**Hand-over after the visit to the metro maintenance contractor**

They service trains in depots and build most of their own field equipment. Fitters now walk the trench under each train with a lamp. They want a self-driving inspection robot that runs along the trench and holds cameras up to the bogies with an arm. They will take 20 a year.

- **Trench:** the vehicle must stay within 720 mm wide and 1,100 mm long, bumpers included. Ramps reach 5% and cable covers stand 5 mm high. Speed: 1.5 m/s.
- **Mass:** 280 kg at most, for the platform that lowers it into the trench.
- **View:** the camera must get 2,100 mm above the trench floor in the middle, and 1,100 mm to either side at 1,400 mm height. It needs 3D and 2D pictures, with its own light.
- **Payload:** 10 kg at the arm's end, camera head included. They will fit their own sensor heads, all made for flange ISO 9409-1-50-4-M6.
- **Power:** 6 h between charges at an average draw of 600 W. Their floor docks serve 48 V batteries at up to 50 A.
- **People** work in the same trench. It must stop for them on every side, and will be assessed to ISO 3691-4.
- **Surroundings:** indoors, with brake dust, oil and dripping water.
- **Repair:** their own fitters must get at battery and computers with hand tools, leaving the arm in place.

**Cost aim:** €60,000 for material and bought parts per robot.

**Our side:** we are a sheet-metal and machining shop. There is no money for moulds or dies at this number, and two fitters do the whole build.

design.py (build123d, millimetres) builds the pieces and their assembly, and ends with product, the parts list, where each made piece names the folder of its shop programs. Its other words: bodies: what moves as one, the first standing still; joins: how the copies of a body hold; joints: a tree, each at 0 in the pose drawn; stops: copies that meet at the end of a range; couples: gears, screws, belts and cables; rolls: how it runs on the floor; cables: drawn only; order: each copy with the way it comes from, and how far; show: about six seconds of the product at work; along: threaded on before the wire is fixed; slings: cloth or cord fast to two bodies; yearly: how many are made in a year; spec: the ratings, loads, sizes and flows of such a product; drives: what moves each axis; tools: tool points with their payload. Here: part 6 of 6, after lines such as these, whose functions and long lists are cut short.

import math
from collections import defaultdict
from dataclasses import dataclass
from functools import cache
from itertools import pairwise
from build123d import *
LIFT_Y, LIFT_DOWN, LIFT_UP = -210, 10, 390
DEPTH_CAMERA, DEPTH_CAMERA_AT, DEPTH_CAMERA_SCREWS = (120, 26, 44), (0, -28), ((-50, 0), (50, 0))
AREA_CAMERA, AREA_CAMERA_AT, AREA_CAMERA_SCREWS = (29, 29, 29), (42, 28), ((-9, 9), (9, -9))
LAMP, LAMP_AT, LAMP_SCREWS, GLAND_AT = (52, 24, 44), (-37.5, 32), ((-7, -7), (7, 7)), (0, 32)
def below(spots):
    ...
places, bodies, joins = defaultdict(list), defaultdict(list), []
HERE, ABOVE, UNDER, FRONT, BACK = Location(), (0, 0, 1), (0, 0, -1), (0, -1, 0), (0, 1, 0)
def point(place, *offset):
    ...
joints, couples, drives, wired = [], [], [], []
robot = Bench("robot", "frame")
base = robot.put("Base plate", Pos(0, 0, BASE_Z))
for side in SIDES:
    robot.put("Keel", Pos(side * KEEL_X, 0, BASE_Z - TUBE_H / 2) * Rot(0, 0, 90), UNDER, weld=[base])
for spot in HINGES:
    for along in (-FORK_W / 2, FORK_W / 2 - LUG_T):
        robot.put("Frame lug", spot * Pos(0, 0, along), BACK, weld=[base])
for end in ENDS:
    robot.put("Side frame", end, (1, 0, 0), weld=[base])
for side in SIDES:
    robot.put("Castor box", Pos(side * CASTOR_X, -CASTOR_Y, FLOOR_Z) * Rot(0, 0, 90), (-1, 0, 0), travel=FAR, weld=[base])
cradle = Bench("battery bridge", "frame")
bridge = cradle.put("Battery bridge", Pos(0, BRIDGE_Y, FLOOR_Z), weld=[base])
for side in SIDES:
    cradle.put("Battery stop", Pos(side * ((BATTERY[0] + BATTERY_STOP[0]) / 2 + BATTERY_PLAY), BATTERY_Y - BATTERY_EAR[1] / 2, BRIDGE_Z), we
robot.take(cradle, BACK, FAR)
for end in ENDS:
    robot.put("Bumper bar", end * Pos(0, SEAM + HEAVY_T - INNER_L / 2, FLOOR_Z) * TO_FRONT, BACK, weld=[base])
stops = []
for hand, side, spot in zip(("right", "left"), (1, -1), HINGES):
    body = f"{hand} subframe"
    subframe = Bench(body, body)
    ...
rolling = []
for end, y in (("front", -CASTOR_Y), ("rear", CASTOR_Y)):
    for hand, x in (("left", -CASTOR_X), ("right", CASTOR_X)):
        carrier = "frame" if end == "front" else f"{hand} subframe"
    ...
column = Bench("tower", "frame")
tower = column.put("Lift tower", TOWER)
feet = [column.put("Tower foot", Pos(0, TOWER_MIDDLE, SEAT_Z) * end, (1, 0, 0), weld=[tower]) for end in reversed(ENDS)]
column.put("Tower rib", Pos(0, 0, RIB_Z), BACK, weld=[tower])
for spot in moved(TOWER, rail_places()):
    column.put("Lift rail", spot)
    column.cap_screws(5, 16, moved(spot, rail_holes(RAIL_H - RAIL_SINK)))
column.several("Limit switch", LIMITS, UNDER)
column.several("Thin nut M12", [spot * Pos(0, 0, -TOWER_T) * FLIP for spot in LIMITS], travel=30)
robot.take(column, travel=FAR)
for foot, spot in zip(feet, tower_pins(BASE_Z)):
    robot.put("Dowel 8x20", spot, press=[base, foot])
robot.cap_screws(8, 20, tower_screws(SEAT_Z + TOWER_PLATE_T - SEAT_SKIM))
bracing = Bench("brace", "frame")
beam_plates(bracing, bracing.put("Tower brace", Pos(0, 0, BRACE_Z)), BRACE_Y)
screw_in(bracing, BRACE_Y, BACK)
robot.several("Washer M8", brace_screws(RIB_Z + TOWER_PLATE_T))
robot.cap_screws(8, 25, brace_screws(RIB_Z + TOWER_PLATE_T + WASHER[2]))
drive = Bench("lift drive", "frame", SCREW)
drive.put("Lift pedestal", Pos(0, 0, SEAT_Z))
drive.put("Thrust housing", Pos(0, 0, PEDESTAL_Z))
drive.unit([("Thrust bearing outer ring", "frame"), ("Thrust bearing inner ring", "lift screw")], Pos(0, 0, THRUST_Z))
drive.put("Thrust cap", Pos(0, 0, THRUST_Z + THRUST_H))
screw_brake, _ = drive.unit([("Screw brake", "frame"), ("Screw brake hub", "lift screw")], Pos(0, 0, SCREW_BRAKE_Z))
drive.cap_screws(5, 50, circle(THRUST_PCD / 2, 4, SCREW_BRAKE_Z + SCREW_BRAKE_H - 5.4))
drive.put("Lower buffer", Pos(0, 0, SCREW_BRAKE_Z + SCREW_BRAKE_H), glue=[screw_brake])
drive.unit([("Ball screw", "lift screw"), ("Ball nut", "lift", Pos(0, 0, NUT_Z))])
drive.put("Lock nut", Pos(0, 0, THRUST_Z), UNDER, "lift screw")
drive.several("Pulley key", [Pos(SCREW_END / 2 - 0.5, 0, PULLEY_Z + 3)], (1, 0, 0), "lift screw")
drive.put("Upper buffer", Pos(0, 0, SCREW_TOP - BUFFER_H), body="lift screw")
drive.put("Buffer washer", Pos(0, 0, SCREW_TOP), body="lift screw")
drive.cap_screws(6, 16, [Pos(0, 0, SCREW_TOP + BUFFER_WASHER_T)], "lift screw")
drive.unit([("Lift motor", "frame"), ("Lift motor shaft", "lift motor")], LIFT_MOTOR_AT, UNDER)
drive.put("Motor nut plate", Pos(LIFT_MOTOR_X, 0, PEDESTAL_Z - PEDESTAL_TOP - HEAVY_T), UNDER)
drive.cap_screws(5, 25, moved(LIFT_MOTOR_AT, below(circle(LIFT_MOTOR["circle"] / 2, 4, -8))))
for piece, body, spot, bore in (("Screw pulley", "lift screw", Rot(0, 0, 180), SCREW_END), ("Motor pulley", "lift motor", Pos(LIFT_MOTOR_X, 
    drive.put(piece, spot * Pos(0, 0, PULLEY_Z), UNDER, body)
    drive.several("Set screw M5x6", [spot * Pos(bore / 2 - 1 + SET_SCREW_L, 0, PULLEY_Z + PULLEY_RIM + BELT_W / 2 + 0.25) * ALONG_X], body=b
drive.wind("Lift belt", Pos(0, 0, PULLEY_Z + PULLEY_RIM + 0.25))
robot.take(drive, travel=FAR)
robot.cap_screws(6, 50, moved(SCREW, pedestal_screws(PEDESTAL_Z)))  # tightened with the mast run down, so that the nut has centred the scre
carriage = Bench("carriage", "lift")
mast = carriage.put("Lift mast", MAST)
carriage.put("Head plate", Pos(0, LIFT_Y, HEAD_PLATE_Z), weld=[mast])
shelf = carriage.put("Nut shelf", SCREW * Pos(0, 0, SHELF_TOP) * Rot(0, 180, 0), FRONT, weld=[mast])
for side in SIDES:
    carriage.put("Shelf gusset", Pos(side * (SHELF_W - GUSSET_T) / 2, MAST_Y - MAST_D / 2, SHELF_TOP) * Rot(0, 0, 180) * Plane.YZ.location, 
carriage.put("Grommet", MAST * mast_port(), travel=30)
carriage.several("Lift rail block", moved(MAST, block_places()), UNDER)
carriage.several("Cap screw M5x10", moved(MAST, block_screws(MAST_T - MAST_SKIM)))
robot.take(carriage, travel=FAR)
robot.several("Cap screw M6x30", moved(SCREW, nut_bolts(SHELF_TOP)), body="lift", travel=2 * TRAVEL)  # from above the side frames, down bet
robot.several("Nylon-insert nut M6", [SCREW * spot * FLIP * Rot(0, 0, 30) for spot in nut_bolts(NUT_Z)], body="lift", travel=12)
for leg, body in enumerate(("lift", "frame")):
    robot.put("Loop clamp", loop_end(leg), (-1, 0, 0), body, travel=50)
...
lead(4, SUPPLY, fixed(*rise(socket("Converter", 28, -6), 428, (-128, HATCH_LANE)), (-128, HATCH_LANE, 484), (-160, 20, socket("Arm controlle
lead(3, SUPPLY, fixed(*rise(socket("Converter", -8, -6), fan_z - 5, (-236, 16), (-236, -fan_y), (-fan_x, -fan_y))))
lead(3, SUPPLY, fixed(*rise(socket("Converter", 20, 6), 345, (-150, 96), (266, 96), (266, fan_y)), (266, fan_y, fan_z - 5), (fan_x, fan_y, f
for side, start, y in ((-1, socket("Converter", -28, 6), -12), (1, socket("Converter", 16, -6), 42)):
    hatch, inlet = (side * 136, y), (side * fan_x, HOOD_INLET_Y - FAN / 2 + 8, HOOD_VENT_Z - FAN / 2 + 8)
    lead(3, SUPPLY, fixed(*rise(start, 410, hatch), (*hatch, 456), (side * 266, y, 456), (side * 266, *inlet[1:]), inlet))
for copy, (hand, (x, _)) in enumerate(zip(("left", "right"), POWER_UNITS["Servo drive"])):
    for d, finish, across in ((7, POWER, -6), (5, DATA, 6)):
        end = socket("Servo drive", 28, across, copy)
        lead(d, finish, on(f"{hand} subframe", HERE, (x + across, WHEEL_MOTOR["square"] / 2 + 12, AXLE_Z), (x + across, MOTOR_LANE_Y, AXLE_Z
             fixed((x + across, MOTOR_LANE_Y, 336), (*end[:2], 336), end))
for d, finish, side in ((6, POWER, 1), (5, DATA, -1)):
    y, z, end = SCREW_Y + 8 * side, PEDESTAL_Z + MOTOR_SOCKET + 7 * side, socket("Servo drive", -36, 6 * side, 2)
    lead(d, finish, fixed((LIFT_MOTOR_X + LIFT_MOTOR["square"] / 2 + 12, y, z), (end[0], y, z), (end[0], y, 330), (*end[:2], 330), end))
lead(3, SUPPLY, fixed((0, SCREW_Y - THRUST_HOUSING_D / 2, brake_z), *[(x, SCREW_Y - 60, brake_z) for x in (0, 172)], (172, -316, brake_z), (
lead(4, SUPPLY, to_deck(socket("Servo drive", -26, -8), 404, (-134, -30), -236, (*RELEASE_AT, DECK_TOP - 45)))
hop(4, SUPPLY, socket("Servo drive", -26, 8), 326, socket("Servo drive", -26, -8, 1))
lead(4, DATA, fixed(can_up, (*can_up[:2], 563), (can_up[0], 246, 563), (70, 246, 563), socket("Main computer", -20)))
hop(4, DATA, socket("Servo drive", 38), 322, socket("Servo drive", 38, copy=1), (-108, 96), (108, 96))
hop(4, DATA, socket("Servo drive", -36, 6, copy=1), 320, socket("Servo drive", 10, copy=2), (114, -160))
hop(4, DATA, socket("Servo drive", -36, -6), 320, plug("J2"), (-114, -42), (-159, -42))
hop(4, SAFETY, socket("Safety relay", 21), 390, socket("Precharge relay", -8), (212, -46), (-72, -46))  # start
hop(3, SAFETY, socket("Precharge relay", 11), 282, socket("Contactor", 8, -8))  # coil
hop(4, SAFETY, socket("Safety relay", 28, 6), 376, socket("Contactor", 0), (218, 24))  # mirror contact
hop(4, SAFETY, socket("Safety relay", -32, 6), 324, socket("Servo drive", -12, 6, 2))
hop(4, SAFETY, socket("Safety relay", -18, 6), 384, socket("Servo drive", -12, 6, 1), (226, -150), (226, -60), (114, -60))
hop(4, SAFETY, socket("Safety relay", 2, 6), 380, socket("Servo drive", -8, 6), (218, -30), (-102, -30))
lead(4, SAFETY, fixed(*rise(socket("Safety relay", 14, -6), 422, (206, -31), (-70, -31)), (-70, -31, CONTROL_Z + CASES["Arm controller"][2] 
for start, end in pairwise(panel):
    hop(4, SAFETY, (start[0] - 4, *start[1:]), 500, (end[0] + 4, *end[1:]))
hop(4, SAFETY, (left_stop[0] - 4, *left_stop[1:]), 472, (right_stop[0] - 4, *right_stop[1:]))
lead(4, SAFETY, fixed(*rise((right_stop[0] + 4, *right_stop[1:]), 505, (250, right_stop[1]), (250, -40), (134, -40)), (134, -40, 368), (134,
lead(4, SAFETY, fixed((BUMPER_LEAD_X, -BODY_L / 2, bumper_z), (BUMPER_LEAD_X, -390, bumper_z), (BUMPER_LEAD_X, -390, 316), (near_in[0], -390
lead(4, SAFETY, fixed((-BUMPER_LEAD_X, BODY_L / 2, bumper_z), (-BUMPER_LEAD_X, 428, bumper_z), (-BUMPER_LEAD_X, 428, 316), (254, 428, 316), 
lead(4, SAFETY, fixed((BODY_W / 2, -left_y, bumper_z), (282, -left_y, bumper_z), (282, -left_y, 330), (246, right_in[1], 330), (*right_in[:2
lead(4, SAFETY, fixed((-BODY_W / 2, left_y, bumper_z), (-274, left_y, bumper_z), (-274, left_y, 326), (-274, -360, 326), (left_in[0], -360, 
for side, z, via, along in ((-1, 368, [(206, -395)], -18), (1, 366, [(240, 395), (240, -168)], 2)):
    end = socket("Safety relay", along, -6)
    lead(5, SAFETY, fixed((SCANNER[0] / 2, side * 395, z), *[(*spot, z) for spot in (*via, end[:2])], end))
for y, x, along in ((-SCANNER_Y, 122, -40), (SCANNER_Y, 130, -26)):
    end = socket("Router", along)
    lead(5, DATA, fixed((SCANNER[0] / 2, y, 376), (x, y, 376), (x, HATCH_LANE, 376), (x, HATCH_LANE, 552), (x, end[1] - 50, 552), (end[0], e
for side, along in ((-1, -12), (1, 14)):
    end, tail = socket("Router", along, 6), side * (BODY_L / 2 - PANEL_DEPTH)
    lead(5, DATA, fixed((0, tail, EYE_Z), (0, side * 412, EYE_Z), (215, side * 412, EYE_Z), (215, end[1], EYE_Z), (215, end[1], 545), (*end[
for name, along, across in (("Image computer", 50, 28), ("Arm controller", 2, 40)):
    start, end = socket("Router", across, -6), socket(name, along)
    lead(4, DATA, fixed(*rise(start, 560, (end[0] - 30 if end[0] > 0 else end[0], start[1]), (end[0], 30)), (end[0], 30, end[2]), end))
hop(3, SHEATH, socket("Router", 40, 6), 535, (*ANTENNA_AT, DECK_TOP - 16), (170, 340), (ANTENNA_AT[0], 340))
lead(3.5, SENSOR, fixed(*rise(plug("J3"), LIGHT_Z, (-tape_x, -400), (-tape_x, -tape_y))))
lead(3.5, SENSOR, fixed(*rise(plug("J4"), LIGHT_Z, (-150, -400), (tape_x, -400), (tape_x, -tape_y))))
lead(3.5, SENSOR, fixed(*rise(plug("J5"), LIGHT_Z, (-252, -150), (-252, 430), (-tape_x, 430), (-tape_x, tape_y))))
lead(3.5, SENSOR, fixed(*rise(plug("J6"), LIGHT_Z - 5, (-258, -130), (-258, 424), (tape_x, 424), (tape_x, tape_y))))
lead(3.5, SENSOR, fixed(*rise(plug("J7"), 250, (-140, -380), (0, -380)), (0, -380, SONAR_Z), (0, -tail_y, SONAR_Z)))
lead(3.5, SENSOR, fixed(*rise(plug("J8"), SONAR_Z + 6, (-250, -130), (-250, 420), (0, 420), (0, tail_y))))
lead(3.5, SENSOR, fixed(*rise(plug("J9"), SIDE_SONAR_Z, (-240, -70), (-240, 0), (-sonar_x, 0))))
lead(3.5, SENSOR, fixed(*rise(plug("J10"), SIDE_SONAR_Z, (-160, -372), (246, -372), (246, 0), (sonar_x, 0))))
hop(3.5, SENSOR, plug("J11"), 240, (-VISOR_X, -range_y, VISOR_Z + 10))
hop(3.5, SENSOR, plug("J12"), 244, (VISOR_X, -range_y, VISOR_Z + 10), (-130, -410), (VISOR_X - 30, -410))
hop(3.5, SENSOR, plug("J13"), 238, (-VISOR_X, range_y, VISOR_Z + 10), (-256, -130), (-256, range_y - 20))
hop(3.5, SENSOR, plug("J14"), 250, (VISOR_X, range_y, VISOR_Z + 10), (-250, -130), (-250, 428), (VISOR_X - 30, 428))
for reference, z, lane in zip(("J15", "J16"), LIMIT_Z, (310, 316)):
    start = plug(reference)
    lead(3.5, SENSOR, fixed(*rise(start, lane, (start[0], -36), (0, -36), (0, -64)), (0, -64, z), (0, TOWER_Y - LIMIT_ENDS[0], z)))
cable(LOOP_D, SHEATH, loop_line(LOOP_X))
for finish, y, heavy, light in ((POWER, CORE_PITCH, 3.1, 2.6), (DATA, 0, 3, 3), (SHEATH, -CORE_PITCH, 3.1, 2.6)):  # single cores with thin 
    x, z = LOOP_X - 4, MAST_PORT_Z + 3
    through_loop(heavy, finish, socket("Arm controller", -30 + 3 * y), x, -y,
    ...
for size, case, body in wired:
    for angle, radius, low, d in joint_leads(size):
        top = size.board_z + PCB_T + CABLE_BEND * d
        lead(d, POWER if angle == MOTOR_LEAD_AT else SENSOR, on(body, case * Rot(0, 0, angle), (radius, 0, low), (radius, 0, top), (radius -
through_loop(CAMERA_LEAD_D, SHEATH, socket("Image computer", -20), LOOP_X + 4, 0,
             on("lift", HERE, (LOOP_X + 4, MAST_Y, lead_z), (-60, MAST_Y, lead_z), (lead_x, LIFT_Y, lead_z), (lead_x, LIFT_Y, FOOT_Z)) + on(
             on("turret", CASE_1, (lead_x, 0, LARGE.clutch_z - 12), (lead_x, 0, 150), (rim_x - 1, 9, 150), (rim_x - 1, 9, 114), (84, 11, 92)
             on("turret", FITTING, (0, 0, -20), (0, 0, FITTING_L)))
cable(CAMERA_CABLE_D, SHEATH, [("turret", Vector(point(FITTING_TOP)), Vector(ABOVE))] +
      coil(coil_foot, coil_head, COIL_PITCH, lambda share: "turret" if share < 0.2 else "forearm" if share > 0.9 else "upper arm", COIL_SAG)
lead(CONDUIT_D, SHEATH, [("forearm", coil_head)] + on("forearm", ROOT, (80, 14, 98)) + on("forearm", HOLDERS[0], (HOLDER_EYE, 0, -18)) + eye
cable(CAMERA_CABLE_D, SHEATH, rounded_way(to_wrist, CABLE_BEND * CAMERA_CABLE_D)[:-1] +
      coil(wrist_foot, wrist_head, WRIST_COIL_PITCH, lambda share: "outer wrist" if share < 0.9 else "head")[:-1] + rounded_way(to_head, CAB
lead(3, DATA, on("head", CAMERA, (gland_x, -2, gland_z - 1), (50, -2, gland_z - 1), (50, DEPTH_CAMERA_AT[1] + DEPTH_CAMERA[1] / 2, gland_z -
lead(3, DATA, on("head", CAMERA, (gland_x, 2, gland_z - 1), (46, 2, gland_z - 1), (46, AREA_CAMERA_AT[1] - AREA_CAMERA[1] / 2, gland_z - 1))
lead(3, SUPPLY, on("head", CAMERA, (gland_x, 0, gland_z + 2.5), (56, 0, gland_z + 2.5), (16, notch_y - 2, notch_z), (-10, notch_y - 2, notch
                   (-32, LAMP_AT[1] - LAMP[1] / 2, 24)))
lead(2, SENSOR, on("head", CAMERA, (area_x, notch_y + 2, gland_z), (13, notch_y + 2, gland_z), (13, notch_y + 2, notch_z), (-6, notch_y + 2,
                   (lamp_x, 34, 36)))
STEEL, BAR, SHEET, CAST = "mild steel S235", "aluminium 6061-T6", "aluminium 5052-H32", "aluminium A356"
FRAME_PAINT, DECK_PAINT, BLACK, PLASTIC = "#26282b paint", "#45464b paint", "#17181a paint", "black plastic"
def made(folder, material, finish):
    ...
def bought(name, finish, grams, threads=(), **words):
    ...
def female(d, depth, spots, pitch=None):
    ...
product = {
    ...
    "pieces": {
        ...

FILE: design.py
        "Depth camera": bought("structured-light 3D camera 24 V 10 W", "grey paint", 380, female(3, 7, below([Pos(*spot, 0) for spot in DEPTH_CAMERA_SCREWS]))),
        "Area camera": bought("2D area camera with lens, 24 V 3 W", BLACK, 130, female(3, 7, below([Pos(*spot, 0) for spot in AREA_CAMERA_SCREWS]))),
        "Head lamp": bought("LED flash lamp 24 V 6 W with trigger input, in an aluminium case", "aluminium", 110, female(3, 7, below([Pos(*spot, 0) for spot in LAMP_SCREWS]))),
        "Cable gland": {"bought": "GLAND M16"},
        "Camera gasket": made("camera_gasket", "foam", "black rubber"),
        "Camera lid": made("camera_lid", SHEET, BLACK),
        "Camera window": bought("coated glass window 132 x 44 x 3", "clear", 43, material="glass"),
        "Area camera window": bought("coated glass window, round, 50 x 3", "clear", 15, material="glass"),
        "Lamp window": bought("coated glass window 68 x 36 x 3", "clear", 18, material="glass"),
        "Arm adapter": made("arm_adapter", BAR, BLACK),
        "Well seal": bought("sponge rubber strip 10 x 4, self-adhesive, cut to length", "black rubber", 10, material="foam"),
        "Foot": made("foot", BAR, "aluminium"),
        "Button screw M4x6": {"bought": "ISO7380 M4x6", "finish": "zinc steel"},
        "Button screw M4x8": {"bought": "ISO7380 M4x8", "finish": "zinc steel"},
        "Button screw M4x10": {"bought": "ISO7380 M4x10", "finish": "zinc steel"},
        "Button screw M5x8": {"bought": "ISO7380 M5x8", "finish": "zinc steel"},
        "Button screw M6x12": {"bought": "ISO7380 M6x12", "finish": "zinc steel"},
        "Cap screw M3x8": {"bought": "ISO4762 M3x8", "finish": "zinc steel"},
        "Cap screw M3x12": {"bought": "ISO4762 M3x12", "finish": "zinc steel"},
        "Cap screw M3x16": {"bought": "ISO4762 M3x16", "finish": "zinc steel"},
        "Cap screw M3x20": {"bought": "ISO4762 M3x20", "finish": "zinc steel"},
        "Cap screw M4x25": {"bought": "ISO4762 M4x25", "finish": "zinc steel"},
        "Cap screw M5x10": {"bought": "ISO4762 M5x10", "finish": "zinc steel"},
        "Cap screw M5x16": {"bought": "ISO4762 M5x16", "finish": "zinc steel"},
        "Cap screw M5x25": {"bought": "ISO4762 M5x25", "finish": "zinc steel"},
        "Cap screw M5x35": {"bought": "ISO4762 M5x35", "finish": "zinc steel"},
        "Cap screw M5x50": {"bought": "ISO4762 M5x50", "finish": "zinc steel"},
        "Cap screw M6x10": {"bought": "ISO4762 M6x10", "finish": "zinc steel"},
        "Cap screw M6x12": {"bought": "ISO4762 M6x12", "finish": "zinc steel"},
        "Cap screw M6x16": {"bought": "ISO4762 M6x16", "finish": "zinc steel"},
        "Cap screw M6x20": {"bought": "ISO4762 M6x20", "finish": "zinc steel"},
        "Cap screw M6x25": {"bought": "ISO4762 M6x25", "finish": "zinc steel"},
        "Cap screw M6x30": {"bought": "ISO4762 M6x30", "finish": "zinc steel"},
        "Cap screw M6x50": {"bought": "ISO4762 M6x50", "finish": "zinc steel"},
        "Cap screw M8x20": {"bought": "ISO4762 M8x20", "finish": "zinc steel"},
        "Cap screw M8x25": {"bought": "ISO4762 M8x25", "finish": "zinc steel"},
        "Countersunk screw M4x10": {"bought": "ISO10642 M4x10", "finish": "zinc steel"},
        "Countersunk screw M4x12": {"bought": "ISO10642 M4x12", "finish": "zinc steel"},
        "Countersunk screw M4x16": {"bought": "ISO10642 M4x16", "finish": "zinc steel"},
        "Countersunk screw M4x20": {"bought": "ISO10642 M4x20", "finish": "zinc steel"},
        "Countersunk screw M5x12": {"bought": "ISO10642 M5x12", "finish": "zinc steel"},
        "Countersunk screw M5x16": {"bought": "ISO10642 M5x16", "finish": "zinc steel"},
        "Countersunk screw M6x60": {"bought": "ISO10642 M6x60", "finish": "zinc steel"},
        "Dowel 6x16": {"bought": "ISO2338 6x16"},
        "Dowel 8x20": {"bought": "ISO2338 8x20"},
        "Washer M8": {"bought": "ISO7089 M8", "finish": "zinc steel"},
        "Set screw M5x6": {"bought": "ISO4026 M5x6", "finish": "zinc steel"},
    },

    "bodies": dict(bodies),
    "joins": joins,
    "joints": joints,
    "couples": couples,
    "drives": drives,
    "stops": [
        {"joint": "lift", "at": -LIFT_DOWN, "between": ["Ball nut-1", "Lower buffer-1"]},
        {"joint": "lift", "at": LIFT_UP, "between": ["Ball nut-1", "Upper buffer-1"]},
        *stops,
    ],
    "slings": [["Bellows-1", "frame", "lift"]],
    "rolls": {"along": list(FRONT), "wheels": rolling},
    "tools": [{"on": "Tool flange-1", "at": point(CAMERA), "payload_kg": 10}],
    "cables": cables,
    "order": robot.steps,
    "show": [
        {"move": {"roll": 500}, "seconds": 1.2},
        {"move": {"lift": 300, "shoulder": -25, "elbow": 45, "wrist 1": -40}, "seconds": 1.5},
        {"light": True, "move": {"base": 70, "wrist 2": -45, "wrist 3": 60}, "seconds": 1.5},
        {"move": {"base": -50, "shoulder": 15, "elbow": 20, "wrist 1": -30, "wrist 2": 30, "wrist 3": -60}, "seconds": 1.6},
        {"move": {"lift": 0, "base": 0, "shoulder": 0, "elbow": 0, "wrist 1": 0, "wrist 2": 0, "wrist 3": 0}, "seconds": 1.4},
    ],
    "spec": {"grams": 230000, "volts": 48, "watts": 600, "run_hours": 6},
}
